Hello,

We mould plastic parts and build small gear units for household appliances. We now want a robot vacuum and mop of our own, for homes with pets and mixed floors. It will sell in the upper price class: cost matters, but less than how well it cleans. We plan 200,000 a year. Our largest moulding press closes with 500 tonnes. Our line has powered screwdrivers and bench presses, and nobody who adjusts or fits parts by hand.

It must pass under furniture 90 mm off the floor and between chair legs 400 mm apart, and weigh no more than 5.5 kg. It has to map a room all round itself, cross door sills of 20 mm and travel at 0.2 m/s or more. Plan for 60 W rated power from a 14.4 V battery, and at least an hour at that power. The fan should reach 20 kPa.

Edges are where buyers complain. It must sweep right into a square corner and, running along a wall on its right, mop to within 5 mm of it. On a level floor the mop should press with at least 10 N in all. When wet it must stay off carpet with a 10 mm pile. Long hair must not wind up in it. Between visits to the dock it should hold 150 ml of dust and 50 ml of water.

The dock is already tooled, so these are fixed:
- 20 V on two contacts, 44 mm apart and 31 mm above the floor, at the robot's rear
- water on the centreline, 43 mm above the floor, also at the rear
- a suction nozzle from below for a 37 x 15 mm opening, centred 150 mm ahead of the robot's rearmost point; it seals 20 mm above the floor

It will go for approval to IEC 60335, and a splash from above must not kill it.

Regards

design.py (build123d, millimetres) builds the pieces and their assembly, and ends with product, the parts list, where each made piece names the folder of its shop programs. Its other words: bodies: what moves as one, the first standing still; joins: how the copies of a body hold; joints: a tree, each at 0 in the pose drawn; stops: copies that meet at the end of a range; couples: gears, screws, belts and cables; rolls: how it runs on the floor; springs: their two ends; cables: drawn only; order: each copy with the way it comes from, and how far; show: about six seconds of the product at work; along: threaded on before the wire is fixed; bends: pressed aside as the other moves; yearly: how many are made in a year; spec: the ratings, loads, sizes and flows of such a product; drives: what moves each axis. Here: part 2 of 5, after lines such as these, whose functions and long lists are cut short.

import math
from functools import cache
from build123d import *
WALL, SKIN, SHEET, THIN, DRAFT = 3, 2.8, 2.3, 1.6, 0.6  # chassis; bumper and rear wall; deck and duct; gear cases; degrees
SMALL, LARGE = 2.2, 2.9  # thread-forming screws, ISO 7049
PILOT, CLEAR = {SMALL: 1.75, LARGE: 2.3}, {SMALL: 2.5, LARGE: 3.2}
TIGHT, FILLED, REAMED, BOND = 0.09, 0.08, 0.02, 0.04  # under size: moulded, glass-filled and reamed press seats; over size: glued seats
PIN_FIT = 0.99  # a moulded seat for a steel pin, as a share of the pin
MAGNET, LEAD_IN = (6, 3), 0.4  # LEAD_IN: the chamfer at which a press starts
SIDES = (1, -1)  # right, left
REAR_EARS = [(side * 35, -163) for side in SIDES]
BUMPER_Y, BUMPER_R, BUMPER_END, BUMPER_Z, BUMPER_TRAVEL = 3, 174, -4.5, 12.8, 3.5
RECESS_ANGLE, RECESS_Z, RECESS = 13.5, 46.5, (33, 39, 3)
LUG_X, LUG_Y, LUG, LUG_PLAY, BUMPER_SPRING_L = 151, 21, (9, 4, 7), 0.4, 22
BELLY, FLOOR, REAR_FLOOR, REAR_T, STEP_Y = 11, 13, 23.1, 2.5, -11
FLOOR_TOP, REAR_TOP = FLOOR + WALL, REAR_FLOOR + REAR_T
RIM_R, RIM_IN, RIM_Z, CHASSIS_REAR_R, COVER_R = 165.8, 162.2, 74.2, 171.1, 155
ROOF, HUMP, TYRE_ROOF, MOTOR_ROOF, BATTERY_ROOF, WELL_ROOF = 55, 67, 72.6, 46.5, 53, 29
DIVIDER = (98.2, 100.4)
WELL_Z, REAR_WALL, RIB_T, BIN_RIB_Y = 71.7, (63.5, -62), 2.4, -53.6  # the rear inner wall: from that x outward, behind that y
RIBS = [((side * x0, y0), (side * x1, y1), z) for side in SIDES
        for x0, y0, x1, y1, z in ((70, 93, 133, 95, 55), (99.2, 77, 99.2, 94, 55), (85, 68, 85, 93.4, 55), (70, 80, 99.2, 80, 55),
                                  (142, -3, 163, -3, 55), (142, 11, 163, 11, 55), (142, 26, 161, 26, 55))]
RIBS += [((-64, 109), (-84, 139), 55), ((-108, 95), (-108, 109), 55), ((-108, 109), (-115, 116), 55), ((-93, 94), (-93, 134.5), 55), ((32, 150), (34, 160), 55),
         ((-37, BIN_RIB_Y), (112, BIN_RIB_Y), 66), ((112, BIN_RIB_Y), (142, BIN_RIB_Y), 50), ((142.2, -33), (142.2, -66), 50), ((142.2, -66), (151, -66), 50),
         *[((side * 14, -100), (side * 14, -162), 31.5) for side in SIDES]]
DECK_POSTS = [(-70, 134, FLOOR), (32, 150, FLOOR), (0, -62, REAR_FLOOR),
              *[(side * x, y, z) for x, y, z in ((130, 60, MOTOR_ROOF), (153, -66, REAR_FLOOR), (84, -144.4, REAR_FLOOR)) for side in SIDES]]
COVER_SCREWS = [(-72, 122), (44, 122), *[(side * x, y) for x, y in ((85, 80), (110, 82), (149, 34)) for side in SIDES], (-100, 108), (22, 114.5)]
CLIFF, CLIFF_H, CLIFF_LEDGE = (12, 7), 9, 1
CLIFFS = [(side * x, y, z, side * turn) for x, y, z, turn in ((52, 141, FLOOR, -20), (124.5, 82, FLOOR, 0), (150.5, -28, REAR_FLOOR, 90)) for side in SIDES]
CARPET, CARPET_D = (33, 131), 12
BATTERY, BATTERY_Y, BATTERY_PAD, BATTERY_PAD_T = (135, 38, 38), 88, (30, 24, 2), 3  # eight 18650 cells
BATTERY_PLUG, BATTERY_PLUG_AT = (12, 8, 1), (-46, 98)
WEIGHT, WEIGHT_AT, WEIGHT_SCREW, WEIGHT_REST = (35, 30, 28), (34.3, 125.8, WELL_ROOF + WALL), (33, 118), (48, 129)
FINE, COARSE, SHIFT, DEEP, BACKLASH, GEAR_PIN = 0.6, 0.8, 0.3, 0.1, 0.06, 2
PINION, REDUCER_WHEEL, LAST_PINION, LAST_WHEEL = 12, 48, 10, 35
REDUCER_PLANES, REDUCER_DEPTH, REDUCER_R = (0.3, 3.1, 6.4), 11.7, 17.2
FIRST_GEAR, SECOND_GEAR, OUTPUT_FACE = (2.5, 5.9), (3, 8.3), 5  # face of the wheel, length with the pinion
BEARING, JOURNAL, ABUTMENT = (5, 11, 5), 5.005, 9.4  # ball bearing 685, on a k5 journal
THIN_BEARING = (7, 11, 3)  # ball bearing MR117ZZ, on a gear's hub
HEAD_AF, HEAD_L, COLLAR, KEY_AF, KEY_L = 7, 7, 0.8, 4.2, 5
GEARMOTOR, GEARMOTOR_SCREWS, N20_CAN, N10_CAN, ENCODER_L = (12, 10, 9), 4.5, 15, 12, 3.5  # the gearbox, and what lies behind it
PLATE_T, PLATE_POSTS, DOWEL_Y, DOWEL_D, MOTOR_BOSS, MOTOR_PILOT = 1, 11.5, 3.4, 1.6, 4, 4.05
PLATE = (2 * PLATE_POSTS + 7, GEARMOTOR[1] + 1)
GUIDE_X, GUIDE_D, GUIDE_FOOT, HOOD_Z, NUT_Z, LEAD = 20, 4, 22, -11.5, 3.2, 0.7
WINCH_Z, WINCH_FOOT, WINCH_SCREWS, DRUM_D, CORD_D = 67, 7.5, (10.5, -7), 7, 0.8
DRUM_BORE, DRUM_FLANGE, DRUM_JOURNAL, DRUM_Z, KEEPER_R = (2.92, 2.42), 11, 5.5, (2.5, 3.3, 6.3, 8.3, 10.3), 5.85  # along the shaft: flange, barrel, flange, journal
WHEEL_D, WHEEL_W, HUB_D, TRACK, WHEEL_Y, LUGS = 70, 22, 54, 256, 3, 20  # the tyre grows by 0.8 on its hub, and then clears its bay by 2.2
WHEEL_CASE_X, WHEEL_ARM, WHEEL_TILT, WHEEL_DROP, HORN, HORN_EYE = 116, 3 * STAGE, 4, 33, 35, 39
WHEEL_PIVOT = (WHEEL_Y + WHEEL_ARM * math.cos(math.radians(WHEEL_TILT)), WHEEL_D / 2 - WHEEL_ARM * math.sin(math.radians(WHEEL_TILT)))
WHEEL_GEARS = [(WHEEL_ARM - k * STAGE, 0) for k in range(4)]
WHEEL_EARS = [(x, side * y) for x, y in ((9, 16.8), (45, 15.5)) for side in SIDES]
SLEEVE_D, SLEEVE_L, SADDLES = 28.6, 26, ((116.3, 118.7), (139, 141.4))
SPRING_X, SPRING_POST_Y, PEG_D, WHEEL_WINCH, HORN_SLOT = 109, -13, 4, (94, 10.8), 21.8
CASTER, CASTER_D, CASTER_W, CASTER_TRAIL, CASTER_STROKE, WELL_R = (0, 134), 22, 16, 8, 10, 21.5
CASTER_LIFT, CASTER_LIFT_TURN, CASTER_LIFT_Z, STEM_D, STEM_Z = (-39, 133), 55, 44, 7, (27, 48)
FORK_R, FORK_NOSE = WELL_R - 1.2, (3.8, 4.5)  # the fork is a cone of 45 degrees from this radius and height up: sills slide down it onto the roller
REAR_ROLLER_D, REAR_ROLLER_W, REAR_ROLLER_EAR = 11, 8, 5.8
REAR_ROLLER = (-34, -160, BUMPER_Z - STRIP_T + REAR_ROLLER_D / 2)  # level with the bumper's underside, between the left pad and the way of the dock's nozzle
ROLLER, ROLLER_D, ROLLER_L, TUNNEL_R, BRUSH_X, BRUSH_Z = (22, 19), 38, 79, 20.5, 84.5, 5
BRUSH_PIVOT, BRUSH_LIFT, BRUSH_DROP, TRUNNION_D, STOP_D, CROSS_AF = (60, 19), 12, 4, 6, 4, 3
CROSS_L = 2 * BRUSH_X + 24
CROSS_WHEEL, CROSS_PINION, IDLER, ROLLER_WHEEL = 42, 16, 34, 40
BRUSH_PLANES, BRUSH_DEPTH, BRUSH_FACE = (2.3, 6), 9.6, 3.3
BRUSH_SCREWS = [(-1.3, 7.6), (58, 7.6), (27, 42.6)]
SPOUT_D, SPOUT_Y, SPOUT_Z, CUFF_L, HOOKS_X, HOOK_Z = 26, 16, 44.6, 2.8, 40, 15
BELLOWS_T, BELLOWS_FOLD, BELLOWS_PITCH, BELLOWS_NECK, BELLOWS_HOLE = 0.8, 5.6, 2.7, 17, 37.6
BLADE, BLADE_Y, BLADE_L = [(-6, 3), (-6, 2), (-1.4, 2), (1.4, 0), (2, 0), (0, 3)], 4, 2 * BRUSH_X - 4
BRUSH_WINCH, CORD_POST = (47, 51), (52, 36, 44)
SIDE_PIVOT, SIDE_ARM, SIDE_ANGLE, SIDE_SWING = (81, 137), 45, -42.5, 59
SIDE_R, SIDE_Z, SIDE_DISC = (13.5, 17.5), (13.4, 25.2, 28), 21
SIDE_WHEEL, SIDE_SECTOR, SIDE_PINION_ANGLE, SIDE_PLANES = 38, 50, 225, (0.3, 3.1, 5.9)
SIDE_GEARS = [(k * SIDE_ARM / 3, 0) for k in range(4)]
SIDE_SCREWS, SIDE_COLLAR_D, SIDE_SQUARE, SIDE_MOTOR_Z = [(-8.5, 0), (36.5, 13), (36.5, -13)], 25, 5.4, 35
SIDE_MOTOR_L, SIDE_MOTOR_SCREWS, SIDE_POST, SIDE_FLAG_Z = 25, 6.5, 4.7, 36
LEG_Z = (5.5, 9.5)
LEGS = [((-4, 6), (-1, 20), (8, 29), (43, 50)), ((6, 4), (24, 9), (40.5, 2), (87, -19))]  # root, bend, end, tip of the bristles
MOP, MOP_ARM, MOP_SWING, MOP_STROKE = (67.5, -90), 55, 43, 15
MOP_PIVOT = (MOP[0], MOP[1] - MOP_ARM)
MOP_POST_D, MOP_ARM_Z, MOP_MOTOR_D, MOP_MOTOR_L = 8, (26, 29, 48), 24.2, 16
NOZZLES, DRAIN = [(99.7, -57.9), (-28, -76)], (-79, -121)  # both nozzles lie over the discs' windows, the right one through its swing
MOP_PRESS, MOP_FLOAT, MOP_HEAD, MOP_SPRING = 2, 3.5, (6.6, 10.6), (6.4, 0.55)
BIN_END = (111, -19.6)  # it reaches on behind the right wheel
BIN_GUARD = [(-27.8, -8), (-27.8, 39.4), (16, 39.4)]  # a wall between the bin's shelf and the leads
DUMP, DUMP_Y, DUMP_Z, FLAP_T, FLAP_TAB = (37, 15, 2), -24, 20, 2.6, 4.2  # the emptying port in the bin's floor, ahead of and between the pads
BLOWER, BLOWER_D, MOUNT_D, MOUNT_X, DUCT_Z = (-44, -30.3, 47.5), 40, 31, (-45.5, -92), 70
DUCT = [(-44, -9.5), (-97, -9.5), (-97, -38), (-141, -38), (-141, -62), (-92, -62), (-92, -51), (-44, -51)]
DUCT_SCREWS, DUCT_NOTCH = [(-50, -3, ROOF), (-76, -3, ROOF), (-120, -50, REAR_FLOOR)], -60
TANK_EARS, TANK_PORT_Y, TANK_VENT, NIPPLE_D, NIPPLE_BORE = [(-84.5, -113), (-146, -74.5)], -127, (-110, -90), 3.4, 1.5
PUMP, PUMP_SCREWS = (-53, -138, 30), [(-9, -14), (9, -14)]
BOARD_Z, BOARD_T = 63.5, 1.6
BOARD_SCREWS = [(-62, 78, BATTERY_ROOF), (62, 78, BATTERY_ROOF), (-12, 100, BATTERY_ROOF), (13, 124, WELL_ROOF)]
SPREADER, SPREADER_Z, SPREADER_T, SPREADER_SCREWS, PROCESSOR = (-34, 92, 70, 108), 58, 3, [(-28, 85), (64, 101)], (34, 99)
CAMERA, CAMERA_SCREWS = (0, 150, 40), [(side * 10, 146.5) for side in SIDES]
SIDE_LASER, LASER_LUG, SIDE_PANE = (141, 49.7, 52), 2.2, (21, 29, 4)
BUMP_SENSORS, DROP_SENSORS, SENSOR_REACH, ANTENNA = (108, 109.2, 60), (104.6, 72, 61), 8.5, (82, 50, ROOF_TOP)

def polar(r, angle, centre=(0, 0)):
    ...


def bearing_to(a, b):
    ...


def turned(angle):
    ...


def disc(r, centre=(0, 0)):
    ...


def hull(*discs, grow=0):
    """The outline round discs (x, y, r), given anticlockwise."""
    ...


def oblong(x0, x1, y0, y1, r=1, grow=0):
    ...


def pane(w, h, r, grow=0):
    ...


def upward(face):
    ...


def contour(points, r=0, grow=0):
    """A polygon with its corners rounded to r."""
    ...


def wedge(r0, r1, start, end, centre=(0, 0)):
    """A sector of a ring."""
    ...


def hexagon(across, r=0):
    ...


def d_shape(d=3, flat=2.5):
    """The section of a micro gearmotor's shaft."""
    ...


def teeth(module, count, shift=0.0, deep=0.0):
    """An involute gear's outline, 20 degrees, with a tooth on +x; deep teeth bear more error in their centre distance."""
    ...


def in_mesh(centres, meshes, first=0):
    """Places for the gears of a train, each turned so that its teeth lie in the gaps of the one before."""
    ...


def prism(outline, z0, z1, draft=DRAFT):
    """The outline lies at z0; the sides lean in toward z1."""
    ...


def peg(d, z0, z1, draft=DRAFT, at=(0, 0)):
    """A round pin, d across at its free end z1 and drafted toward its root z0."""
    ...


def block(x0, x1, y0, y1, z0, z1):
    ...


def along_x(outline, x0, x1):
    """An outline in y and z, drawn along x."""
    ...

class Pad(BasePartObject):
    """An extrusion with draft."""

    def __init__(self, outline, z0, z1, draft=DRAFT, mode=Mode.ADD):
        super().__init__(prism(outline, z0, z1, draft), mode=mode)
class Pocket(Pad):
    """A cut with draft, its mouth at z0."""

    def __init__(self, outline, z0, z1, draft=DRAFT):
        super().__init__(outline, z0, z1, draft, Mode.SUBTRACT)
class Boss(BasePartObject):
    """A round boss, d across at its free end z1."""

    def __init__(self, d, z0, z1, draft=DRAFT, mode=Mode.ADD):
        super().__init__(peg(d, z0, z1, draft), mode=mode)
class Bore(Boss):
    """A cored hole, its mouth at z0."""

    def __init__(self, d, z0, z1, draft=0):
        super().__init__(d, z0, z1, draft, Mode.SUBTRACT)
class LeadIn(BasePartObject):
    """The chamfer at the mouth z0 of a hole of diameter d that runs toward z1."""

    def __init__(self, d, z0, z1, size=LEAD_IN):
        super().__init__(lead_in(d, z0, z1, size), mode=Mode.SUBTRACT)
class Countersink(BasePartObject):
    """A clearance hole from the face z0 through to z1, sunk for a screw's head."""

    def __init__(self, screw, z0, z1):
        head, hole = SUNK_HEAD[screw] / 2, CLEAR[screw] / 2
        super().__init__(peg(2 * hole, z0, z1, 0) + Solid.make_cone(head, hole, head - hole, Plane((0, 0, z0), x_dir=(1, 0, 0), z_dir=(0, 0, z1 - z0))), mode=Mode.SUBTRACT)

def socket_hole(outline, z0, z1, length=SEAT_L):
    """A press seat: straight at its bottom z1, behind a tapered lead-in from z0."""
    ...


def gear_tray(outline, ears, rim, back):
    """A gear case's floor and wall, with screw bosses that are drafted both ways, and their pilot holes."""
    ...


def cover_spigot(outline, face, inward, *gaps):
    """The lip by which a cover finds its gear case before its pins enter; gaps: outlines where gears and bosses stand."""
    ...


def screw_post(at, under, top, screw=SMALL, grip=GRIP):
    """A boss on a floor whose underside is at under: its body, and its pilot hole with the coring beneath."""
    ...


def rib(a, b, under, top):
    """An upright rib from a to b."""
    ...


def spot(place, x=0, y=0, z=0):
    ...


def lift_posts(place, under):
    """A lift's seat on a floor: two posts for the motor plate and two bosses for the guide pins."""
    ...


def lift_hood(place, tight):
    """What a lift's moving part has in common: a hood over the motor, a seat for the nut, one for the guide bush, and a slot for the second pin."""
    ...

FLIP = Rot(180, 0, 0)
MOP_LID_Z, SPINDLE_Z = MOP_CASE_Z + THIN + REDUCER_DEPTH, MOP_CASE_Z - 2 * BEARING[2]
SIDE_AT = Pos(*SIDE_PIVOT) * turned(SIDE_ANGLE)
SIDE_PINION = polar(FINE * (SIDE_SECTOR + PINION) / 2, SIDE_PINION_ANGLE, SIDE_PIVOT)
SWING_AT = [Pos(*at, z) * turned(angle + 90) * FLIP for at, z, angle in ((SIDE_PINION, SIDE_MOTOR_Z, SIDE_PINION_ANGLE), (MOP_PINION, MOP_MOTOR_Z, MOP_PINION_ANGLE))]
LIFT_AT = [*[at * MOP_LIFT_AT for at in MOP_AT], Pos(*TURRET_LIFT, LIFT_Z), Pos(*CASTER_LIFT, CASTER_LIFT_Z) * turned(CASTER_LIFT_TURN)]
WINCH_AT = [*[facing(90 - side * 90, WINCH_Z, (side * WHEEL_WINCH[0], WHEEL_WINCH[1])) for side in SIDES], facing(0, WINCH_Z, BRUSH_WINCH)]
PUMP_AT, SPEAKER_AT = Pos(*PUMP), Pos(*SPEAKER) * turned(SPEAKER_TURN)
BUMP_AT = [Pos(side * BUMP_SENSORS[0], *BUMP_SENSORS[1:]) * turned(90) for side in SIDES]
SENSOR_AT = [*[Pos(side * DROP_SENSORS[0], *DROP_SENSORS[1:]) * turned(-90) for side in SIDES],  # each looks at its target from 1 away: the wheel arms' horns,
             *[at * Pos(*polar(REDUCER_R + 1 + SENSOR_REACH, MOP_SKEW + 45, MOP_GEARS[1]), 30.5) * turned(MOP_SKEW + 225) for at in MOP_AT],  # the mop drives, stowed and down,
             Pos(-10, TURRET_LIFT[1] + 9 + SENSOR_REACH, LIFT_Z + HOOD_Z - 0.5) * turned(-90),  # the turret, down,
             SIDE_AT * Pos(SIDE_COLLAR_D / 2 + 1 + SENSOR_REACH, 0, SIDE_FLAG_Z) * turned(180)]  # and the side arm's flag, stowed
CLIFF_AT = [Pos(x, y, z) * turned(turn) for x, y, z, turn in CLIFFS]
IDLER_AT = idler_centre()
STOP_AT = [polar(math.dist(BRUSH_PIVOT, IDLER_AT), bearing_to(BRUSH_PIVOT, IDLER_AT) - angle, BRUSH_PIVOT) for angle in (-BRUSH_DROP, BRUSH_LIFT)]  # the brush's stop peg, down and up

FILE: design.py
def side_outline(grow=0):
    return hull((0, 0, SIDE_R[0]), (SIDE_ARM, 0, SIDE_R[1]), grow=grow)


def sector(count, start, end):
    """Part of a wheel that a swing pinion drives."""
    return upward((teeth(FINE, count, -SHIFT, DEEP) & wedge(2, 40, start, end)).faces()[0])


def whole_teeth(count, start, end):
    """The angles of the gaps just outside start and end."""
    pitch = 360 / count
    return (math.floor(start / pitch) - 0.5) * pitch, (math.ceil(end / pitch) + 0.5) * pitch


@cache
def make_side_arm_cover():
    _, under, top = SIDE_Z
    mesh = SIDE_PINION_ANGLE - SIDE_ANGLE
    with BuildPart() as cover:
        Pad(side_outline(-0.3), under, top, 0)
        chamfer(cover.edges().group_by(Axis.Z)[-1], 1.2)
        with Locations((SIDE_ARM, 0)):
            Bore(SIDE_DISC + 0.1, top, top - 0.4)
            Bore(4.2, under, under + 1.3)
        # inside the body
        start, end = whole_teeth(SIDE_SECTOR, mesh - SIDE_SWING - 6, mesh + 7)
        Pad(sector(SIDE_SECTOR, start, end), under, top, 0)
        Pad(wedge(11, FINE * SIDE_SECTOR / 2 + 0.4, start - 10, start), under, top, 0)  # the pinion stops on this land
        Boss(SIDE_COLLAR_D + 1.8, under, WELL_ROOF - 0.25, 1)
        Boss(SIDE_COLLAR_D, top, WELL_ROOF + WALL + 0.2, 1)
        Bore(21, top + 5, top, 1)
        Pad(oblong(10.8, SIDE_COLLAR_D / 2 - 0.25, -2.2, 2.2, 0.4), WELL_ROOF + WALL, SIDE_FLAG_Z + 4)  # the home sensor's flag
        with Locations(*SIDE_SCREWS):
            Boss(4.4, under, under - SIDE_POST, 2)
            Bore(PILOT[SMALL], under - SIDE_POST, under + 0.2)
        with Locations(SIDE_GEARS[2]):
            Boss(4.4, under, under - SIDE_PLANES[1] + 0.2, 2)
        with Locations(*SIDE_GEARS[1:3]):
            Bore(GEAR_PIN * PIN_FIT, under - 4, under + 2.05)
        Bore(6.3, under, top)
        with Locations((0, SIDE_MOTOR_SCREWS), (0, -SIDE_MOTOR_SCREWS)):
            Bore(2.2, under, top)
    return cover.part


@cache
def make_side_arm():
    bottom, top, _ = SIDE_Z
    floor = bottom + THIN
    with BuildPart() as arm:
        Pad(side_outline(), top, bottom, 1)
        fillet(arm.edges().group_by(Axis.Z)[0], 1.2)
        # inside and underneath
        Pocket(side_outline(-THIN), top, floor, 1)
        Boss(6, bottom, BELLY, 0)
        Bore(3, BELLY, bottom)
        for at, plane in zip(SIDE_GEARS[1:3], SIDE_PLANES):
            with Locations(at):
                Boss(4.4, floor, top - plane - 5.7)
                Bore(GEAR_PIN + 0.05, top, bottom + 1.75)
        with Locations(SIDE_GEARS[3]):
            Boss(11.4, floor, top - SIDE_PLANES[2] - 3, 0)
            Bore(8.2, top, bottom)
        with Locations(*SIDE_SCREWS):
            Boss(7.2, floor, floor + 2.1)
            Boss(4.6, floor, top - SIDE_POST)
            Bore(4.5, bottom, bottom + 2, 1)
            Bore(CLEAR[SMALL], bottom, top - SIDE_POST, DRAFT)
    return arm.part


@cache
def make_arm_disc():
    with BuildPart() as badge:
        Boss(SIDE_DISC, 0, 0.5, 0)
    return badge.part


def tuft_place(leg):
    """Where a tuft leaves its leg: x along the bristles."""
    return Pos(*leg[2], LEG_Z[0]) * turned(bearing_to(leg[2], leg[3]))


def side_train():
    """The side brush's gears, from the motor out, as seen from under the arm's cover."""
    last = in_mesh(SIDE_GEARS[::-1], [(SIDE_WHEEL, PINION)] * 3, SIDE_ANGLE)
    return [SIDE_AT * Pos(0, 0, SIDE_Z[1]) * FLIP * at for at in last[::-1]]


def tuft_root():
    """The bristles' fused end, wider at the back."""
    return contour([(-5.6, -1.9), (2, -1.5), (2, 1.5), (-5.6, 1.9)], 0.3)


def tuft_seat(leg):
    return tuft_place(leg) * prism(tuft_root(), 0, 2.4, 0)


@cache
def make_side_brush():
    low, high = LEG_Z
    with BuildPart() as brush:
        Boss(19, low, SIDE_Z[0] - 0.8, 2)
        for leg in LEGS:
            with BuildSketch(Plane.XY.offset(low)):
                SlotArc(Edge.make_three_point_arc(*leg[:3]), 3.6)
            extrude(amount=high - low - 1)
            with Locations(tuft_place(leg)):
                Pocket(oblong(-1, 4, -2.4, 2.4, 0.3), 0, high - low, 0)
                Pad(oblong(-7, 0.4, -2.9, 2.9, 0.4), 0, high - low, 1)
            add(tuft_seat(leg), mode=Mode.SUBTRACT)
        Bore(15, SIDE_Z[0], low + 3.4, 1)
        Boss(9.6, low + 3, SIDE_Z[0] - 0.8, 1)
        Pocket(pane(SIDE_SQUARE + 0.15, SIDE_SQUARE + 0.15, 0.4), SIDE_Z[0], low + 3.5, 0)
        Bore(5, low, low + 2)
        Bore(CLEAR[SMALL], low, high)
    return brush.part


def tuft(leg):
    """A bundle of bristles that slopes down to the floor."""
    length = math.dist(leg[2], leg[3])
    with BuildPart() as bundle:
        Pad(tuft_root(), 0, 2.4, 0)
        for y, z, spread, short in ((-1, 0.9, -1.7, 0), (0, 0.8, 0, 0.8), (1, 0.9, 1.7, 0.2), (-0.5, 1.65, -0.9, 0.9), (0.5, 1.65, 0.9, 0.4)):
            root, tip = Vector(1.2, y, z), Vector(length - short, spread, z - LEG_Z[0] - 0.17)
            add(Solid.make_cylinder(0.62, (tip - root).length, Plane(root, z_dir=tip - root)))
    return bundle.part


@cache
def make_short_tuft():
    return tuft(LEGS[0])


@cache
def make_long_tuft():
    return tuft(LEGS[1])


# ---------------------------------------------------------------- chassis


def side_recess(grow=0):
    """Room under the chassis for the side arm's whole swing."""
    noses = [(*polar(SIDE_ARM, SIDE_ANGLE + SIDE_SWING * part, SIDE_PIVOT), SIDE_R[1] + 1.2) for part in (0, 0.5, 1.1)]
    return hull((*SIDE_PIVOT, 17), *noses, grow=grow)


def chassis_bays():
    """The bays that open downward: outline (of how much it is grown), and the height of the roof."""
    pivot = WHEEL_PIVOT[0]
    bays = [(lambda g: oblong(-DIVIDER[0], DIVIDER[0], -7, 66, 2, g), ROOF),
            (lambda g: oblong(1.3 - DIVIDER[0], -40, 28, 66, 2, g), HUMP),
            (lambda g: Pos(0, BATTERY_Y) * pane(BATTERY[0] + 2, BATTERY[1] + 1.2, 1, g), BATTERY_ROOF),
            (lambda g: disc(WELL_R + g, CASTER), WELL_ROOF),
            (side_recess, WELL_ROOF),
            (lambda g: disc(6 + g, SIDE_PINION), WELL_ROOF)]
    for s in SIDES:
        bays += [(lambda g, s=s: oblong(s * DIVIDER[1], s * 119, -16.5, pivot + 19, 1.5, g), ROOF),
                 (lambda g, s=s: oblong(s * 115.6, s * 140.8, WHEEL_Y - 37.6, pivot - 13, 2, g), TYRE_ROOF),
                 (lambda g, s=s: contour([(s * x, y) for x, y in ((110, pivot - 16), (157.3, pivot - 16), (152, pivot + 2), (148.2, pivot + 12), (144, pivot + 16), (110, pivot + 16))], 1.5, g), MOTOR_ROOF),
                 (lambda g, s=s: oblong(s * (LUG_X - LUG[0] / 2 - LUG_PLAY), s * (LUG_X + LUG[0] / 2 + LUG_PLAY), LUG_Y - BUMPER_TRAVEL, LUG_Y + LUG[1], 0.6, g), BUMPER_Z + LUG[2] + 0.6),
                 (lambda g, s=s: oblong(s * (LUG_X - 3.3), s * (LUG_X + 3.3), LUG_Y - BUMPER_SPRING_L, LUG_Y, 0.6, g), FLOOR + 6.4)]
    return bays


def duct_outline(grow=0):
    return contour(DUCT, 3, grow)


def mount_seat(x, reach=4):
    """The seat of one of the blower's rubber mounts."""
    return along_x(disc(MOUNT_D / 2 - 0.15, BLOWER[1:]), x - reach, x + reach)


def trunnion_slot(side, reach=0.0):
    y, z = BRUSH_PIVOT
    return along_x(hull((y, 5, TRUNNION_D / 2 + 0.35), (y, z, TRUNNION_D / 2 + 0.15)), side * (DIVIDER[0] - 1 - reach), side * (DIVIDER[1] + 1 + reach))


def stop_slot(side):
    """The brush's stop peg runs in it: up to its end, and down onto the bottom cover."""
    return along_x(hull((IDLER_AT[0], 5, STOP_D / 2 + 0.9), (*STOP_AT[1], STOP_D / 2 + 0.02)), side * (DIVIDER[0] - 1), side * (DIVIDER[1] + 1))


def drum_cradle(at, rear):
    """The saddle of a winch drum's outer journal, and ribs close round its flanges that keep a slack cord on it."""
    (x0, y, z), (x1, _, _), (x2, _, _) = (spot(at, z=along) for along in (DRUM_Z[0], DRUM_Z[3] + 0.2, DRUM_Z[4]))
    saddle = prism(oblong(x1, x2, y - KEEPER_R - 1.5, y + KEEPER_R + 1.5, 0.4), ROOF + 1, z + 1.5, 0.5) - along_x(hull((y, z, DRUM_JOURNAL / 2 + 0.1), (y, z + 9, DRUM_JOURNAL / 2 + 0.3)), x0, x2 + (x2 - x1))
    ribs = [(y - 0.8, z - KEEPER_R), (y + KEEPER_R - 0.1, z + 0.5), *[(y - KEEPER_R - 1.5, z + 1.5)] * rear]
    return [saddle, *[prism(oblong(x0, x2, y0, y0 + 1.6, 0.4), ROOF + 1, top, 0.5) for y0, top in ribs]]


def dowel_post(at, side, under):
    """Beside a swing motor's screw post: the dowel that holds the pinion's centre distance."""
    x, y, top = spot(at, side * PLATE_POSTS, side * DOWEL_Y, PLATE_T)
    return [peg(3.4, under + 1, top, 0.5, (x, y)), peg(DOWEL_D - 0.04, top, top + 1.2, 0, (x, y))]


def dump_collar(grow=0):
    """The inside of the collar round the bin's emptying port."""
    return oblong(-DUMP[0] / 2 - 2.2, DUMP[0] / 2 + 2.2, DUMP_Y - DUMP[1] / 2 - 2.4 - FLAP_TAB, DUMP_Y + DUMP[1] / 2 + 2.4, 1.6, grow)


def sleeve_r(x):
    """The wheel motor's sleeve is the arm's journal."""
    return SLEEVE_D / 2 - (x - WHEEL_CASE_X) * math.tan(math.radians(DRAFT))


def sleeve_seat(side, x0, x1):
    return along_x(disc(sleeve_r(x0) + 0.15, WHEEL_PIVOT), side * (x0 - 1), side * (x1 + 1))


def rear_roller_bore():
    """The seat of the rear roller's pin, through both ears; a small slide in the mould cores it."""
    x, y, z = REAR_ROLLER
    return along_x(disc(GEAR_PIN * PIN_FIT / 2, (y, z)), x - 8, x + 8)


@cache
def chassis_tub():
    """Floor, rim and bays, all of one wall."""
    bays = chassis_bays()
    with BuildPart() as tub:
        Pad(disc(RIM_R), FLOOR, RIM_Z)
        Pocket(disc(RIM_IN + 0.6), RIM_Z, FLOOR_TOP)
        add([block(-200, 200, -200, STEP_Y - 9, 0, 90), block(-200, 200, -200, STEP_Y + 1, FLOOR, REAR_TOP)], mode=Mode.SUBTRACT)
        with BuildSketch(Plane.XY.offset(REAR_FLOOR)):
            Circle(CHASSIS_REAR_R)
            add(oblong(-200, 200, -200, STEP_Y - 8), mode=Mode.INTERSECT)
        extrude(amount=REAR_T)
        add(prism(disc(RIM_R), FLOOR, RIM_Z) & prism(oblong(-200, 200, -60, STEP_Y + WALL + 0.2), FLOOR, REAR_TOP))
        add([prism(outline(WALL), FLOOR, roof + WALL) for outline, roof in bays])
        Pad(oblong(-9, 9, BATTERY_Y + 20.5, BATTERY_Y + 25), FLOOR, WELL_ROOF + WALL)  # closes the wedge between battery bay and caster well
        add([rib(a, b, (FLOOR if a[1] > STEP_Y else REAR_FLOOR) + 1, top) for a, b, top in RIBS])
        add([rib(a, b, ROOF + 1, RIM_Z - 0.2) for a, b in zip(BIN_GUARD, BIN_GUARD[1:])])
        ring = prism(disc(CHASSIS_REAR_R - 0.1), REAR_FLOOR + 1, WELL_Z - 0.5) - prism(disc(CHASSIS_REAR_R - 2.3), WELL_Z, REAR_FLOOR)
        add([ring & prism(oblong(side * REAR_WALL[0], side * 200, -200, REAR_WALL[1]), REAR_FLOOR, WELL_Z) for side in SIDES])
        Pad(disc(RIM_R + 30), FLOOR, RIM_Z, 0, Mode.INTERSECT)
        add(prism(wedge(RIM_R - 0.1, 240, 28, 75), 0, 60, 0) - prism(disc(RIM_R), FLOOR, RIM_Z), mode=Mode.SUBTRACT)
        Pad(disc(SIDE_COLLAR_D / 2 + 2.4, SIDE_PIVOT), WELL_ROOF, WELL_ROOF + WALL, 0)
        Pad(duct_outline(SHEET), REAR_TOP - 1, DUCT_Z, 0.5)
        Pocket(duct_outline(0.3), DUCT_Z, REAR_TOP, 0.5)
        add([prism(outline(0), FLOOR - 1, roof) for outline, roof in bays], mode=Mode.SUBTRACT)
        Pocket(oblong(-220, 220, -220, STEP_Y), FLOOR - 1, REAR_FLOOR)
        Pad(oblong(BIN_END[0] - 0.45, BIN_END[0] + 3.5, -31, -29, 0.5), REAR_FLOOR + 1, BLOWER[2] + 5)  # holds the bin against its gasket
    return tub.part

@cache
def make_chassis():
    y, z = WHEEL_PIVOT
    posts = [screw_post(at, at[2], WELL_Z, LARGE, 9) for at in DECK_POSTS]
    posts += [screw_post(at, at[2], BOARD_Z, grip=7.4) for at in BOARD_SCREWS] + [screw_post(at, at[2], DUCT_Z) for at in DUCT_SCREWS]
    posts += [screw_post(at, BATTERY_ROOF, SPREADER_Z, grip=5.2) for at in SPREADER_SCREWS]
    posts += [screw_post(at, WELL_ROOF, CAMERA[2]) for at in CAMERA_SCREWS]
    posts += [screw_post(at, REAR_FLOOR, 30, grip=5.6) for at in (*TANK_EARS, *REAR_EARS, *[spot(PUMP_AT, *at) for at in PUMP_SCREWS], spot(SPEAKER_AT))]
    posts += [screw_post(spot(at), under, spot(at)[2], grip=5.2) for at, under in zip(BUMP_AT + SENSOR_AT, (WELL_ROOF, FLOOR, ROOF, ROOF, REAR_FLOOR, REAR_FLOOR, REAR_FLOOR, WELL_ROOF))]
    posts += [screw_post(WEIGHT_SCREW, FLOOR, WEIGHT_AT[2], LARGE, 9)]
    posts += [screw_post(SIDE_LASER, MOTOR_ROOF, SIDE_LASER[2], grip=4.9)]
    posts += [screw_post(spot(at, side * PLATE_POSTS), under, spot(at)[2] - PLATE_T) for at, under in zip(SWING_AT, (FLOOR, REAR_FLOOR)) for side in SIDES]
    posts += [screw_post(spot(at, side * WINCH_SCREWS[0], 0, WINCH_SCREWS[1]), ROOF, WINCH_Z - WINCH_FOOT, grip=4.6) for at in WINCH_AT for side in SIDES]
    posts += [lift_posts(at, under) for at, under in zip(LIFT_AT[1:], (REAR_FLOOR, REAR_FLOOR, FLOOR))]
    with BuildPart() as chassis:
        add(chassis_tub())
        add([body for bodies, _ in posts for body in bodies])
        add([*[peg(6.4, FLOOR + 1, FLOOR + 9.5, at=at) for at in COVER_SCREWS],
             *[at * prism(pane(*CLIFF, 0.5, THIN), 1, CLIFF_H - 1) for at in CLIFF_AT], peg(CARPET_D + 3, FLOOR + 1, FLOOR + 8, at=CARPET),
             *[peg(PEG_D, ROOF + 1, RIM_Z, 0.5, (side * SPRING_X, SPRING_POST_Y)) for side in SIDES],
             *[prism(oblong(side * 99.5, side * 112, WHEEL_Y - 1.2, WHEEL_Y + 1.2, 0.4), ROOF + 0.5, WHEEL_D / 2 + REDUCER_R + 0.02) for side in SIDES],  # the wheel arms' upper stops
             peg(17.4, WELL_ROOF + 0.5, STEM_Z[0] + 0.3, at=CASTER),  # takes knocks on the caster
             *[rib((x, REAR_ROLLER[1] - 2.4), (x, REAR_ROLLER[1] + 2.4), REAR_FLOOR + 1, FLOOR + 0.5) for x in (REAR_ROLLER[0] - REAR_ROLLER_EAR, REAR_ROLLER[0] + REAR_ROLLER_EAR)],  # the rear roller's ears
             *[peg(3, REAR_FLOOR + 1, REAR_TOP + 7, at=at) for at in (*NOZZLES, DRAIN)], peg(3.4, FLOOR + 1, WEIGHT_AT[2], at=WEIGHT_REST),
             *[part for at, rear in zip(WINCH_AT, (True, True, False)) for part in drum_cradle(at, rear)],
             *[part for at, under in zip(SWING_AT, (FLOOR, REAR_FLOOR)) for side in SIDES for part in dowel_post(at, side, under)],
             *[Pos(*SIDE_PINION) * turned(SIDE_PINION_ANGLE) * Pos(1.6, side * (PLATE_POSTS - 2.3)) * prism(pane(3.2, 4.6, 1), FLOOR + 1, WELL_ROOF + 2) for side in SIDES],
             *[prism(oblong(side * SADDLES[0][0], side * 120, y + 15, y + 20, 0.4), ROOF + 1, z, 0.5) for side in SIDES],  # these tie the inner saddles to the bay's corners
             peg(MOP_POST_D, REAR_FLOOR + 1, MOP_ARM_Z[2] + 0.2, 0.5, MOP_PIVOT), peg(14, REAR_FLOOR + 1, MOP_ARM_Z[0], 0, MOP_PIVOT),
             prism(oblong(MOUNT_X[1] - 1.2, MOUNT_X[1] + 1.2, BLOWER[1] - 12, BLOWER[1] + 12, 0.5), REAR_FLOOR + 1, BLOWER[2] - 8),
             *[prism(oblong(side * x0, side * x1, y - 12.4, y + 16.6, 0.4), MOTOR_ROOF + (x0 < 120) * (ROOF - MOTOR_ROOF) + 1, z, 0.5) - sleeve_seat(side, x0, x1) for side in SIDES for x0, x1 in SADDLES]])
        add([hole for _, holes in posts for hole in holes], mode=Mode.SUBTRACT)
        arc = wedge(MOP_ARM - 8.6, MOP_ARM + 8.6, 90 - MOP_SWING - 9, 99, MOP_PIVOT)
        through = [(arc.fillet_2d(7, arc.vertices()), REAR_FLOOR), (disc(8.6, (-MOP[0], MOP[1])), REAR_FLOOR), (disc(4.9, SIDE_PINION), WELL_ROOF), (dump_collar(1.9), REAR_FLOOR),
                   (disc(BELLOWS_HOLE / 2, (0, SPOUT_Y)), ROOF), (oblong(CORD_POST[0] - 2, CORD_POST[0] + 2, 38, 48.5, 1.8), ROOF), (Pos(*BATTERY_PLUG_AT) * pane(*BATTERY_PLUG, 0.1), BATTERY_ROOF), (oblong(-14, 6, 54, 63, 3), ROOF),
                   *[(oblong(side * 101, side * 113, y - HORN_SLOT, y + 6, 0.3), ROOF) for side in SIDES], *[(oblong(side * 142.6, side * 148.2, 52.6, 67.5, 1), MOTOR_ROOF) for side in SIDES]]  # the last two pass the wheel motors' plugs
        add([*[prism(outline, under - 0.5, under + (REAR_T if under == REAR_FLOOR else WALL) + 0.01, 0) for outline, under in through],
             *[peg(PILOT[LARGE], FLOOR - 1, FLOOR + 8.2, 0, at) for at in COVER_SCREWS],
             *[at * prism(pane(*CLIFF, 1, grow), z0, CLIFF_H, 0) for at in CLIFF_AT for grow, z0 in ((-0.04, CLIFF_LEDGE), (-0.7, -1))], peg(13.2, STEM_Z[0], WELL_ROOF + WALL + 0.01, 0, CASTER),
             peg(CARPET_D + BOND, FLOOR - 1, FLOOR + 9, 0, CARPET),
             *[peg(1.6, REAR_FLOOR - 1, REAR_TOP + 8, 0, at) for at in (*NOZZLES, DRAIN)],
             peg(PILOT[LARGE], MOP_ARM_Z[2] + 1, MOP_ARM_Z[2] - 9.5, 0, MOP_PIVOT), peg(4.4, REAR_FLOOR - 1, MOP_ARM_Z[2] - 11, at=MOP_PIVOT),
             peg(SIDE_COLLAR_D + 0.3, WELL_ROOF - 1, WELL_ROOF + WALL + 0.01, 0, SIDE_PIVOT), *[slot(side) for slot in (trunnion_slot, stop_slot) for side in SIDES],
             mount_seat(MOUNT_X[1], 2), rear_roller_bore(), *chassis_notches()], mode=Mode.SUBTRACT)
    return chassis.part


def chassis_notches():
    """Openings in upright walls, all open at the top: side brush motor, camera, side laser, bump sensors, blower inlet and lead, exhaust."""
    def notch(angle, width, z):
        return turned(angle) * prism(oblong(RIM_IN - 3.5, RIM_R + 4, -width / 2, width / 2), RIM_Z + 1, z)

    return [notch(bearing_to((0, 0), SIDE_PIVOT), 29, WELL_ROOF + WALL), notch(90, 43, CAMERA[2] - 0.5), notch(RECESS_ANGLE + 1.8, 15, SIDE_LASER[2]),
            *[at * prism(oblong(5, 26, -5.2, 5.2), RIM_Z + 1 - BUMP_SENSORS[2], -2) for at in BUMP_AT],
            along_x(hull((*BLOWER[1:], MOUNT_D / 2 - 0.15), (BLOWER[1], 90, MOUNT_D / 2 + 0.5)), DUCT[0][0] - 2, DUCT[0][0] + 4),
            prism(oblong(DUCT_NOTCH - 2.3, DUCT_NOTCH + 2.3, DUCT[0][1] - 2, DUCT[0][1] + 4), DUCT_Z + 1, DUCT_Z - 5),
            prism(oblong(DUCT[3][0] - 4, DUCT[3][0] + 2, -58, -42), DUCT_Z + 1, REAR_TOP + 1)]


@cache
def make_bottom_cover():
    y, z = WHEEL_PIVOT
    with BuildPart() as cover:
        Pad(disc(COVER_R), BELLY, FLOOR, 0)
        add([prism(outline, BELLY - 1, FLOOR + 1, 0) for outline in (
            oblong(-200, 200, -200, STEP_Y + 2), oblong(-142, 142, -60, y - 11, 3), oblong(-97.4, 97.4, 0, 66, 2), disc(WELL_R, CASTER), disc(CARPET_D / 2, CARPET),
            hull(*[(*polar(SIDE_ARM, SIDE_ANGLE + SIDE_SWING * part, SIDE_PIVOT), 21) for part in (0, 0.5, 1)]),
            *[oblong(side * 100.8, side * 116.2, 0, y + 13, 1.5) for side in SIDES], *[oblong(side * (LUG_X - 5), side * 170, LUG_Y - BUMPER_TRAVEL - 0.3, LUG_Y + 6.5) for side in SIDES],
            *[Pos(x, y0) * turned(turn) * pane(10, 5.5, 2) for x, y0, under, turn in CLIFFS if under == FLOOR])], mode=Mode.SUBTRACT)
        for side in SIDES:
            Pad(oblong(side * 140.5, side * (LUG_X - 5), 10, 48), BELLY, FLOOR, 0)
            Pad(oblong(side * 141, side * 156, STEP_Y + 2, LUG_Y - BUMPER_TRAVEL - 0.3, 2), BELLY, FLOOR, 0)
        Pad(hull((*SIDE_PIVOT, 7), (*polar(20, 230, SIDE_PIVOT), 12)), BELLY, FLOOR, 0)
        with Locations(*COVER_SCREWS):
            Boss(8, BELLY, FLOOR, 0)
        for side in SIDES:  # saddles that close the wheel arms' and the brush frame's bearings
            Pad(oblong(side * 136, side * (SADDLES[1][1] + 0.6), y - 10.6, y + 9.6), BELLY, FLOOR, 0)
            for x0, x1 in SADDLES:
                add(prism(oblong(side * x0, side * x1, y - 10, y + 9, 0.4), FLOOR, z - 7.6, 0.5) - sleeve_seat(side, x0, x1))
            add(prism(oblong(side * 98.2, side * 100.2, BRUSH_PIVOT[0] - 2.9, BRUSH_PIVOT[0] + 2.9, 0.4), FLOOR, BRUSH_PIVOT[1] - TRUNNION_D / 2 - 0.15, 0))
            Pad(oblong(side * 97.4, side * 100.8, STOP_AT[0][0] - 3, y - 8, 0.5), BELLY, FLOOR, 0)
            Pad(oblong(side * 98.2, side * 100.2, IDLER_AT[0] - 2, IDLER_AT[0] + 2, 0.4), FLOOR, STOP_AT[0][1] - STOP_D / 2 - 0.02, 0)  # the brush's lower stop
        with Locations(SIDE_PIVOT):
            Bore(6.25, BELLY, FLOOR)
        with Locations(SIDE_PINION):  # keeps the pinion on its shaft
            Boss(3, FLOOR, SIDE_Z[1] - 0.7)
        with Locations(*COVER_SCREWS):
            Countersink(LARGE, BELLY, FLOOR)
    return cover.part


# ---------------------------------------------------------------- gears and axles


def cluster(count, pinion_module, pinion_count, face, length):
    """A wheel and its pinion in one piece."""
    with BuildPart() as gear:
        Pad(teeth(FINE, count, -SHIFT), 0, face, 0)
        Pad(teeth(pinion_module, pinion_count, SHIFT), face, length, 0)
        Bore(GEAR_PIN + 0.15, 0, length)
    return gear.part


@cache
def make_first_gear():
    return cluster(REDUCER_WHEEL, FINE, PINION, *FIRST_GEAR)


@cache
def make_second_gear():
    return cluster(REDUCER_WHEEL, COARSE, LAST_PINION, *SECOND_GEAR)


@cache
def make_side_gear():
    return cluster(SIDE_WHEEL, FINE, PINION, 2.5, 5.5)


def output_bore():
    return hexagon(KEY_AF - 0.03, 0.15)


@cache
def make_output_gear():
    with BuildPart() as gear:
        Pad(teeth(COARSE, LAST_WHEEL, -SHIFT), 0, OUTPUT_FACE, 0)
        Pocket(output_bore(), 0, OUTPUT_FACE, 0)
    return gear.part


def motor_pinion(shaft):
    """It is pressed on until the shaft's end is flush with its face, against the press's anvil."""
    with BuildPart() as gear:
        Pad(teeth(FINE, PINION, SHIFT), 0, 2.6, 0)
        Bore(shaft - 0.04, 0, 2.6)
        LeadIn(shaft - 0.04, 0, 2.6, 0.3)
    return gear.part


@cache
def make_pinion():
    return motor_pinion(2)


@cache
def make_brush_pinion():
    return motor_pinion(2.3)


@cache
def make_swing_pinion():
    with BuildPart() as gear:
        Pad(teeth(FINE, PINION, SHIFT, DEEP), 0, 4, 0)
        Pocket(d_shape(2.97, 2.47), 0, 4, 0)
        LeadIn(2.97, 0, 4, 0.3)
    return gear.part


@cache
def make_side_output():
    """The side brush's wheel and shaft; z runs down from the arm's cover."""
    plane, out, end = SIDE_PLANES[2], SIDE_Z[1] - SIDE_Z[0] + 0.8, SIDE_Z[1] - LEG_Z[0] - 3.5
    with BuildPart() as gear:
        Pad(teeth(FINE, SIDE_WHEEL, -SHIFT), plane, plane + 2.8, 0)
        Boss(4, plane, -1.1, 0)
        Boss(8, plane, out, 0)
        Pad(pane(SIDE_SQUARE, SIDE_SQUARE, 0.5), out, end, 0)
        Bore(PILOT[SMALL], end, plane - 1)
    return gear.part


HUB_END = BRUSH_DEPTH + THIN_BEARING[2]


def gear_hub(face):
    """From a brush gear's outer face: a shoulder, and the journal for its bearing in the cover."""
    journal = peg(THIN_BEARING[0] + 0.02, face, HUB_END, 0)
    return [peg(THIN_BEARING[0] + 0.9, face - 1, BRUSH_DEPTH, 0), journal.chamfer(0.3, None, [journal.edges().sort_by(Axis.Z)[-1]])]


def cross_gear(with_wheel):
    """A pinion on the cross shaft, its hub in a ball bearing; the motor's side has a wheel too."""
    first, second = BRUSH_PLANES
    with BuildPart() as gear:
        Boss(6.4, second, 0, 0)
        Pad(teeth(FINE, CROSS_PINION), second - 0.7, second + BRUSH_FACE, 0)
        add(gear_hub(second + BRUSH_FACE))
        if with_wheel:
            Pad(teeth(FINE, CROSS_WHEEL, -SHIFT), first, first + 3, 0)
        Pocket(hexagon(CROSS_AF - 0.04), 0, HUB_END, 0)
        LeadIn(CROSS_AF + 0.4, 0, HUB_END)
    return gear.part


@cache
def make_cross_pinion():
    return cross_gear(False)


@cache
def make_cross_wheel():
    return cross_gear(True)


@cache
def make_idler():
    with BuildPart() as gear:
        Pad(teeth(FINE, IDLER), 0, BRUSH_FACE, 0)
        Bore(GEAR_PIN + 0.15, 0, BRUSH_FACE)
    return gear.part


@cache
def make_roller_gear():
    with BuildPart() as gear:
        Pad(teeth(FINE, ROLLER_WHEEL), 0, BRUSH_FACE, 0)
        with Locations((0, 0, -BRUSH_PLANES[1])):
            add(gear_hub(BRUSH_PLANES[1] + BRUSH_FACE))
        Pocket(hexagon(KEY_AF - TIGHT), 0, HUB_END, 0)
    return gear.part


@cache
def make_cross_shaft():
    with BuildPart() as shaft:
        Pad(hexagon(CROSS_AF), -CROSS_L / 2, CROSS_L / 2, 0)
    return shaft.part


SHANKS = {"wheel": 2 * BEARING[2] + THIN + REDUCER_PLANES[2], "mop": 2 * BEARING[2] + THIN + 0.2 + MOP_PRESS - MOP_FLOAT, "roller": BRUSH_PLANES[1]}
SLIDING_JOURNAL, SLIDING_AF, SPINDLE_WASHER, SPINDLE_END = 4.98, 4.1, (2.2, 5.8, 0.5), 2 * BEARING[2] + THIN + 0.3 + OUTPUT_FACE + MOP_PRESS
SPINDLE_HEAD, SPINDLE_TAP = [z - SPINDLE_Z for z in MOP_HEAD], (4.4, 5.4)  # M2: depth of thread and of hole


def axle(shank, head=(-COLLAR - HEAD_L, -COLLAR), journal=JOURNAL, key=KEY_AF, end=None):
    """A headed axle: hexagon head, shank with the first bearing at z = 0, and a hexagon for the gear; each has its lead-in."""
    end, corner = end or shank + KEY_L, key / math.sqrt(3)
    with BuildPart() as part:
        Pad(hexagon(HEAD_AF), *head, 0)
        Pad(hexagon(key), shank, end, 0)
        with BuildSketch(Plane.XZ):
            Polygon((corner + 0.1, end - 0.6), (corner + 0.1, end), (corner - 0.5, end), align=None)
        revolve(axis=Axis.Z, mode=Mode.SUBTRACT)
        if head[1] == -COLLAR:  # a collar for the bearing's inner ring
            Boss(6.4, -COLLAR, 0, 0)
        Boss(journal, head[1], shank - LEAD_IN, 0)
        with Locations((0, 0, shank - LEAD_IN)):
            Cone(journal / 2, corner + 0.01, LEAD_IN, align=(Align.CENTER, Align.CENTER, Align.MIN))
    return part.part


@cache
def make_wheel_axle():
    return axle(SHANKS["wheel"])


@cache
def make_mop_spindle():
    """It slides in its bearings and its gear, greased; a screw and washer on its end keep it in."""
    with BuildPart() as spindle:
        add(axle(SHANKS["mop"], SPINDLE_HEAD, SLIDING_JOURNAL, SLIDING_AF, SPINDLE_END))
        Bore(2, SPINDLE_END, SPINDLE_END - SPINDLE_TAP[0])
        Bore(1.6, SPINDLE_END, SPINDLE_END - SPINDLE_TAP[1])
    return spindle.part


@cache
def make_roller_axle():
    return axle(SHANKS["roller"])


# ---------------------------------------------------------------- drive wheels; z runs outward from the gear case


def wheel_outline(grow=0):
    return hull((0, 0, REDUCER_R), (WHEEL_ARM, 0, REDUCER_R - 0.6), grow=grow)


WHEEL_RIM = -THIN - REDUCER_DEPTH
MOTOR_SCREWS = 8.5
BEARING_SEAT = BEARING[1] - 0.04  # pressed into glass-filled nylon


@cache
def make_wheel_case():
    motor, first, second, _ = WHEEL_GEARS
    with BuildPart() as case:
        add(gear_tray(wheel_outline, WHEEL_EARS, WHEEL_RIM, 0))
        Pad(oblong(WHEEL_ARM + 15.6, WHEEL_ARM + 16.9, -3, 3, 0.3), WHEEL_RIM, WHEEL_RIM + 2.6)  # a flat land for the gate
        with Locations(motor):
            Boss(2 * sleeve_r(WHEEL_CASE_X + SLEEVE_L), 0, SLEEVE_L)
            Bore(25.3, SLEEVE_L, 0, DRAFT)
        Boss(BEARING[1] + 4, 0, 2 * BEARING[2], 1)
        with Locations(second):
            Boss(4.4, -THIN, -THIN - REDUCER_PLANES[1] + 0.2, 2)
        with Locations(first, second):
            Boss(4.4, 0, 0.7, 10)
            Bore(GEAR_PIN * PIN_FIT, WHEEL_RIM, -0.2)
        for mouth, bottom in ((2 * BEARING[2], BEARING[2]), (-THIN, BEARING[2] - THIN)):
            Bore(BEARING_SEAT, mouth, bottom)
            LeadIn(BEARING_SEAT, mouth, bottom)
        Bore(ABUTMENT, BEARING[2], 0, 2)
        with Locations(motor):
            Bore(6.5, 0, -THIN)
            with Locations((0, MOTOR_SCREWS), (0, -MOTOR_SCREWS)):
                Bore(2.2, 0, -THIN)
    return case.part


HORN_TIP, HORN_TOP = (polar(r, 90 + WHEEL_TILT, WHEEL_GEARS[0]) for r in (HORN, HORN_EYE))
PEG_END = SPRING_X - WHEEL_CASE_X + 1


@cache
def make_right_wheel_cover():
    motor, first, second, _ = WHEEL_GEARS
    out = WHEEL_RIM - THIN
    with BuildPart() as cover:
        Pad(wheel_outline(), out, WHEEL_RIM, 0)
        with Locations(*WHEEL_EARS):
            Boss(5, out, WHEEL_RIM, 0)
        horn = hull((*motor, 7.5), (*HORN_TIP, 3.6))  # for the spring and the lifting cord
        Pad(horn, out, WHEEL_RIM, 0)
        Pad(hull((*polar(23.5, 90 + WHEEL_TILT, motor), 4.8), (*HORN_TIP, 3.6)), WHEEL_RIM, WHEEL_RIM + 1.4, 0)
        Pad(hull((*HORN_TIP, 3.5), (*HORN_TOP, 2.4)), out, WHEEL_RIM + 1.4, 0)
        with Locations(HORN_TOP):
            Bore(1.4, out, WHEEL_RIM + 1.4)  # the cord's eye
        with Locations(HORN_TIP):  # the spring's peg, headed by a screw
            Boss(PEG_D, WHEEL_RIM, PEG_END)
            Bore(PILOT[SMALL], PEG_END, PEG_END - 7)
        add(cover_spigot(wheel_outline, WHEEL_RIM, 1, oblong(-30, 15, -30, 30), *[Pos(*at) * pane(6, 12, 1) for at in WHEEL_EARS]))
        with Locations(first):
            Boss(4.4, WHEEL_RIM, -THIN - REDUCER_PLANES[2])
        with Locations(first, second):
            Bore(GEAR_PIN + 0.05, 0, WHEEL_RIM - 0.95)
        for at, mouth in ((first, -THIN - REDUCER_PLANES[2]), (second, WHEEL_RIM)):
            with Locations(at):
                LeadIn(GEAR_PIN + 0.05, mouth, out, 0.3)
        with Locations(*WHEEL_EARS):
            Countersink(SMALL, out, WHEEL_RIM)
    return cover.part


@cache
def make_left_wheel_cover():
    with BuildPart() as cover:
        add(make_right_wheel_cover())
        mirror(about=Plane.XZ, mode=Mode.REPLACE)
    return cover.part


@cache
def make_wheel_hub():
    """Its middle lies at z = 0, its closed face outward."""
    half, seat = WHEEL_W / 2, WHEEL_CASE_X + 2 * BEARING[2] + COLLAR - TRACK / 2
    with BuildPart() as hub:
        Boss(HUB_D, -half, half)
        Bore(HUB_D - 6.8, -half, half - 3.6, DRAFT)
        Boss(12.4, half - 1, seat)
        with PolarLocations(0, 6, 30):
            Pad(oblong(5, HUB_D / 2 - 1.6, -1.2, 1.2, 0.3), half - 1.5, 0)
        add(socket_hole(hexagon(HEAD_AF - 0.05), seat, seat + HEAD_L), mode=Mode.SUBTRACT)
        Bore(6.4, half, seat + HEAD_L + 1.5, 1)
    return hub.part


@cache
def make_tyre():
    half, r = WHEEL_W / 2, WHEEL_D / 2
    with BuildPart() as tyre:
        Boss(WHEEL_D - 4, -half, half, 0)
        for side in SIDES:  # two staggered rows of lugs
            with PolarLocations(0, LUGS, -90 + (side < 0) * 180 / LUGS):
                Pad(wedge(r - 3, r, -5.2, 5.2), 0, side * half, 0)
        Bore(HUB_D - 1, -half, half, DRAFT)  # stretched onto the hub
    return tyre.part


@cache
def make_drum():
    start, barrel, flange, journal, end = DRUM_Z
    with BuildPart() as drum:
        for d, z0, z1 in ((DRUM_FLANGE, start, barrel), (DRUM_D, barrel, flange), (DRUM_FLANGE, flange, journal), (DRUM_JOURNAL, journal, end)):
            Boss(d, z0, z1, 0)
        Pocket(d_shape(*DRUM_BORE), start, end, 0)
        LeadIn(DRUM_BORE[0], start, end, 0.3)
        add(block(DRUM_D / 2 - 0.3, DRUM_FLANGE, -1.1, 1.1, flange, flange + 1.3), mode=Mode.SUBTRACT)  # the cord's crimped ferrule is pressed in here, flush
    return drum.part


@cache
def make_motor_plate():
    with BuildPart() as plate:
        Pad(pane(*PLATE, 2), 0, PLATE_T, 0)
        Bore(MOTOR_PILOT, 0, PLATE_T)
        with Locations(*[(side * PLATE_POSTS, side * DOWEL_Y) for side in SIDES]):
            Bore(DOWEL_D, 0, PLATE_T)
        for x, d in ((GEARMOTOR_SCREWS, 1.8), (PLATE_POSTS, CLEAR[SMALL])):
            with Locations((x, 0), (-x, 0)):
                Bore(d, 0, PLATE_T)
    return plate.part


WINCH_W, WINCH_LEAF, WINCH_TOE = 28, 5.5, -11


@cache
def make_winch_bracket():
    t = PLATE_T
    with BuildPart() as bracket:
        with BuildSketch(Plane.YZ) as section:
            Polygon((WINCH_LEAF, t), (-WINCH_FOOT, t), (-WINCH_FOOT, WINCH_TOE), (t - WINCH_FOOT, WINCH_TOE), (t - WINCH_FOOT, 0), (WINCH_LEAF, 0), align=None)
            for corner, r in (((-WINCH_FOOT, t), 2 * t), ((t - WINCH_FOOT, 0), t)):
                fillet(section.vertices().sort_by_distance(corner)[0], r)
        extrude(amount=WINCH_W / 2, both=True)
        Bore(MOTOR_PILOT, 0, t)
        with Locations((GEARMOTOR_SCREWS, 0), (-GEARMOTOR_SCREWS, 0)):
            Bore(1.8, 0, t)
        with Locations(*[Pos(side * WINCH_SCREWS[0], -WINCH_FOOT, WINCH_SCREWS[1]) * Rot(-90, 0, 0) for side in SIDES]):
            Bore(CLEAR[SMALL], 0, t)
    return bracket.part


# ---------------------------------------------------------------- caster

CASTER_HOOD_AT = LIFT_AT[3] * Pos(0, 0, CASTER_STROKE)


@cache
def make_caster_carrier():
    """Die-cast: it takes the knocks of sills on an arm of 39."""
    level = CASTER_LIFT_Z + CASTER_STROKE + HOOD_Z
    bodies, holes = lift_hood(CASTER_HOOD_AT, REAMED)
    with BuildPart() as carrier:
        add(bodies)
        Pad(hull((*CASTER, 7), (*spot(CASTER_HOOD_AT, -5, -4)[:2], 9)), level, level + 3, 1)
        with Locations(CASTER):
            Boss(11.3, level + 1, STEM_Z[0], 1)
            Boss(11.6, level + 1, STEM_Z[1], 1)
            Bore(STEM_D + 0.65, STEM_Z[0], STEM_Z[1], 0.5)
        add(holes, mode=Mode.SUBTRACT)
    return carrier.part


def caster_bore():
    return along_x(disc((3 - TIGHT) / 2, (-CASTER_TRAIL, CASTER_D / 2)), -12, 50)


@cache
def make_caster_fork():
    """A bowl, open at the top, round the roller's box."""
    top, (nose_r, nose_z), half = STEM_Z[0], FORK_NOSE, CASTER_W / 2 + 0.55
    rim_z, front, rear = nose_z + FORK_R - nose_r, CASTER_D / 2 - CASTER_TRAIL + 1, -CASTER_D / 2 - CASTER_TRAIL - 6
    cheeks = along_x(contour([(-13.5, 7), (-5, 7), (1, 13), (1, top), (-13.5, top)], 0.5), -half - 3, half + 3)
    with BuildPart() as fork:
        with BuildSketch(Plane.XZ):
            Polygon((0, nose_z), (nose_r, nose_z), (FORK_R - 0.1, rim_z), (FORK_R, top), (FORK_R - 2.2, top), (FORK_R - 2.3, rim_z + 1), (nose_r, nose_z + 3.2), (0, nose_z + 3.2), align=None)
        revolve(axis=Axis.Z)
        bowl = Solid.make_cone(nose_r - 1, FORK_R - 1, rim_z - nose_z, Plane((0, 0, nose_z + 0.5))) + peg(2 * FORK_R - 2, rim_z, top, 0)
        add(prism(oblong(-half - 2.8, half + 2.8, rear, front + 2.4, 3), nose_z, top, 0.5) & bowl)
        add(cheeks & prism(oblong(-half - 2.55, half + 2.55, -13.6, front, 1), top, 6))
        Pocket(oblong(-half, half, rear, front, 1.5), nose_z - 1, top - 2.5)
        Boss(STEM_D, top, STEM_Z[1] + 0.2, 0.5)
        Bore(PILOT[LARGE], STEM_Z[1] + 0.2, STEM_Z[1] - 9.5)
        Bore(3.4, top - 2.5, STEM_Z[1] - 11, DRAFT)
        add(caster_bore(), mode=Mode.SUBTRACT)
    return fork.part


@cache
def make_caster_roller():
    half, r = CASTER_W / 2, CASTER_D / 2
    with BuildPart() as roller:
        with BuildSketch(Plane.XZ):
            with BuildLine():
                ThreePointArc((r - 2.2, -half), (r, 0), (r - 2.2, half))
                Polyline((r - 2.2, half), (r - 3.8, half), (r - 4, 1.2), (3.6, 1.2), (3.4, half), (1.6, half), (1.6, -half), (3.4, -half), (3.6, -1.2), (r - 4, -1.2), (r - 3.8, -half), (r - 2.2, -half))
            make_face()
        revolve(axis=Axis.Z)
    return roller.part


@cache
def make_rear_roller():
    """It hangs clear of the floor, and catches the body when that tips back on a sill."""
    half = REAR_ROLLER_W / 2
    with BuildPart() as roller:
        Boss(REAR_ROLLER_D, -half, half, 0)
        chamfer(roller.edges().filter_by(GeomType.CIRCLE), 0.6)
        for side in SIDES:
            Bore(REAR_ROLLER_D - 3.4, side * half, side * 0.8, DRAFT)
            Boss(GEAR_PIN + 3, 0, side * half)
        Bore(GEAR_PIN + 0.2, -half, half)
    return roller.part


# ---------------------------------------------------------------- main brush


def tunnel(r):
    return hull((ROLLER[0], BRUSH_Z - 40, r + 0.9), (*ROLLER, r))


def hook_pads():
    """Where the guard's four hooks catch: x, the way that each faces, and the y of its pad."""
    return [(side * HOOKS_X, way, ROLLER[0] + way * (TUNNEL_R + 3.4)) for side in SIDES for way in SIDES]

def frame_pilots(side):
    return [along_x(disc(PILOT[SMALL] / 2, at), side * (BRUSH_X - 5), side * 100) for at in BRUSH_SCREWS]


@cache
def make_brush_frame():
    with BuildPart() as frame:
        add(along_x(tunnel(TUNNEL_R + 2), -BRUSH_X, BRUSH_X))
        for side in SIDES:  # ears for the gear cases' screws
            x0, x1 = side * (BRUSH_X - 4.4), side * (BRUSH_X + 2)
            for (y, z), root in zip(BRUSH_SCREWS, (3, 40, 30)):
                Pad(oblong(x0, x1, min(y - 2.6, root), max(y + 2.6, root), 0.5), BRUSH_Z if z < 20 else ROLLER[1] + 12, z + 2.4)
        with Locations((0, SPOUT_Y)):
            Boss(SPOUT_D + 3.6, ROLLER[1] + 6, SPOUT_Z)
        with Locations(CORD_POST[:2]):
            Boss(4.6, ROLLER[1] + 10, CORD_POST[2])
            Bore(PILOT[SMALL], CORD_POST[2], CORD_POST[2] - 6)
        for x, way, y in hook_pads():
            Pad(oblong(x - 6, x + 6, *sorted((y, y - way * 2.4)), 0.4), BRUSH_Z, HOOK_Z)
        add([along_x(tunnel(TUNNEL_R), -100, 100), block(-100, 100, -50, 90, -60, BRUSH_Z), *[block(side * BRUSH_X, side * 100, -50, 90, 0, 60) for side in SIDES]], mode=Mode.SUBTRACT)
        with Locations((0, SPOUT_Y)):
            Bore(SPOUT_D, ROLLER[1] + 6, SPOUT_Z, DRAFT)
        add([*frame_pilots(1), *frame_pilots(-1)], mode=Mode.SUBTRACT)
    return frame.part


def guard_windows():
    """The core passes through these to form the hooks' barbs, which slope at 45 degrees: a pull on the guard's lip frees them."""
    tip = [(2, 0), (2, HOOK_Z - 2.05), (-0.65, HOOK_Z + 0.6), (-3, HOOK_Z + 0.6), (-3, 0)]
    return [prism(oblong(x - 4.9, x + 4.9, *sorted((y + way * 0.28, y - way * 1.6)), 0.3), BRUSH_Z - 3, HOOK_Z + 2) & along_x(contour([(y + way * u, z) for u, z in tip]), x - 6, x + 6)
            for x, way, y in hook_pads()]


GUARD_FRONT = ROLLER[0] + TUNNEL_R + 6


def under_ramp():
    """All that lies under the top of the guard's ramp."""
    return along_x(contour([(GUARD_FRONT - 1, BRUSH_Z - 9), (GUARD_FRONT + 50, BRUSH_Z - 9), (GUARD_FRONT + 50, BRUSH_Z + 7.2), (GUARD_FRONT + 13, BRUSH_Z + 7.2), (GUARD_FRONT - 1, BRUSH_Z)]), -78, 78)


@cache
def make_brush_guard():
    low, front = BRUSH_Z - 2, GUARD_FRONT
    with BuildPart() as guard:
        Pad(oblong(-BRUSH_X + 0.3, BRUSH_X - 0.3, ROLLER[0] - TUNNEL_R - 5.2, front, 1.5), low, BRUSH_Z, 0)
        add(along_x(contour([(front - 1, low), (front + 13, low + 7), (front + 13, low + 9.2), (front - 1, low + 2)]), -78, 78))  # ramp
        with Locations((0, ROLLER[0])):
            Pocket(pane(2 * BRUSH_X - 5, 29, 2), low, BRUSH_Z, 0)
        for x, way, y in hook_pads():
            hook = [(-0.7, BRUSH_Z - 1), (1.65, BRUSH_Z - 1), (1.3, HOOK_Z + 2.9), (0.4, HOOK_Z + 2.9), (-0.7, HOOK_Z + 0.9)]
            add(along_x(contour([(y + way * u, z) for u, z in hook]), x - 5, x + 5) & prism(oblong(x - 4.1, x + 4.1, y - 4, y + 4), low, HOOK_Z + 3))
        add(guard_windows(), mode=Mode.SUBTRACT)
    return guard.part


@cache
def make_floor_blade():
    """Behind the rollers: it closes the mouth's rear side, and leads grit up to them."""
    with BuildPart() as blade:
        with BuildSketch(Plane.YZ):
            Polygon(*BLADE, align=None)
        extrude(amount=BLADE_L / 2, both=True)
    return blade.part
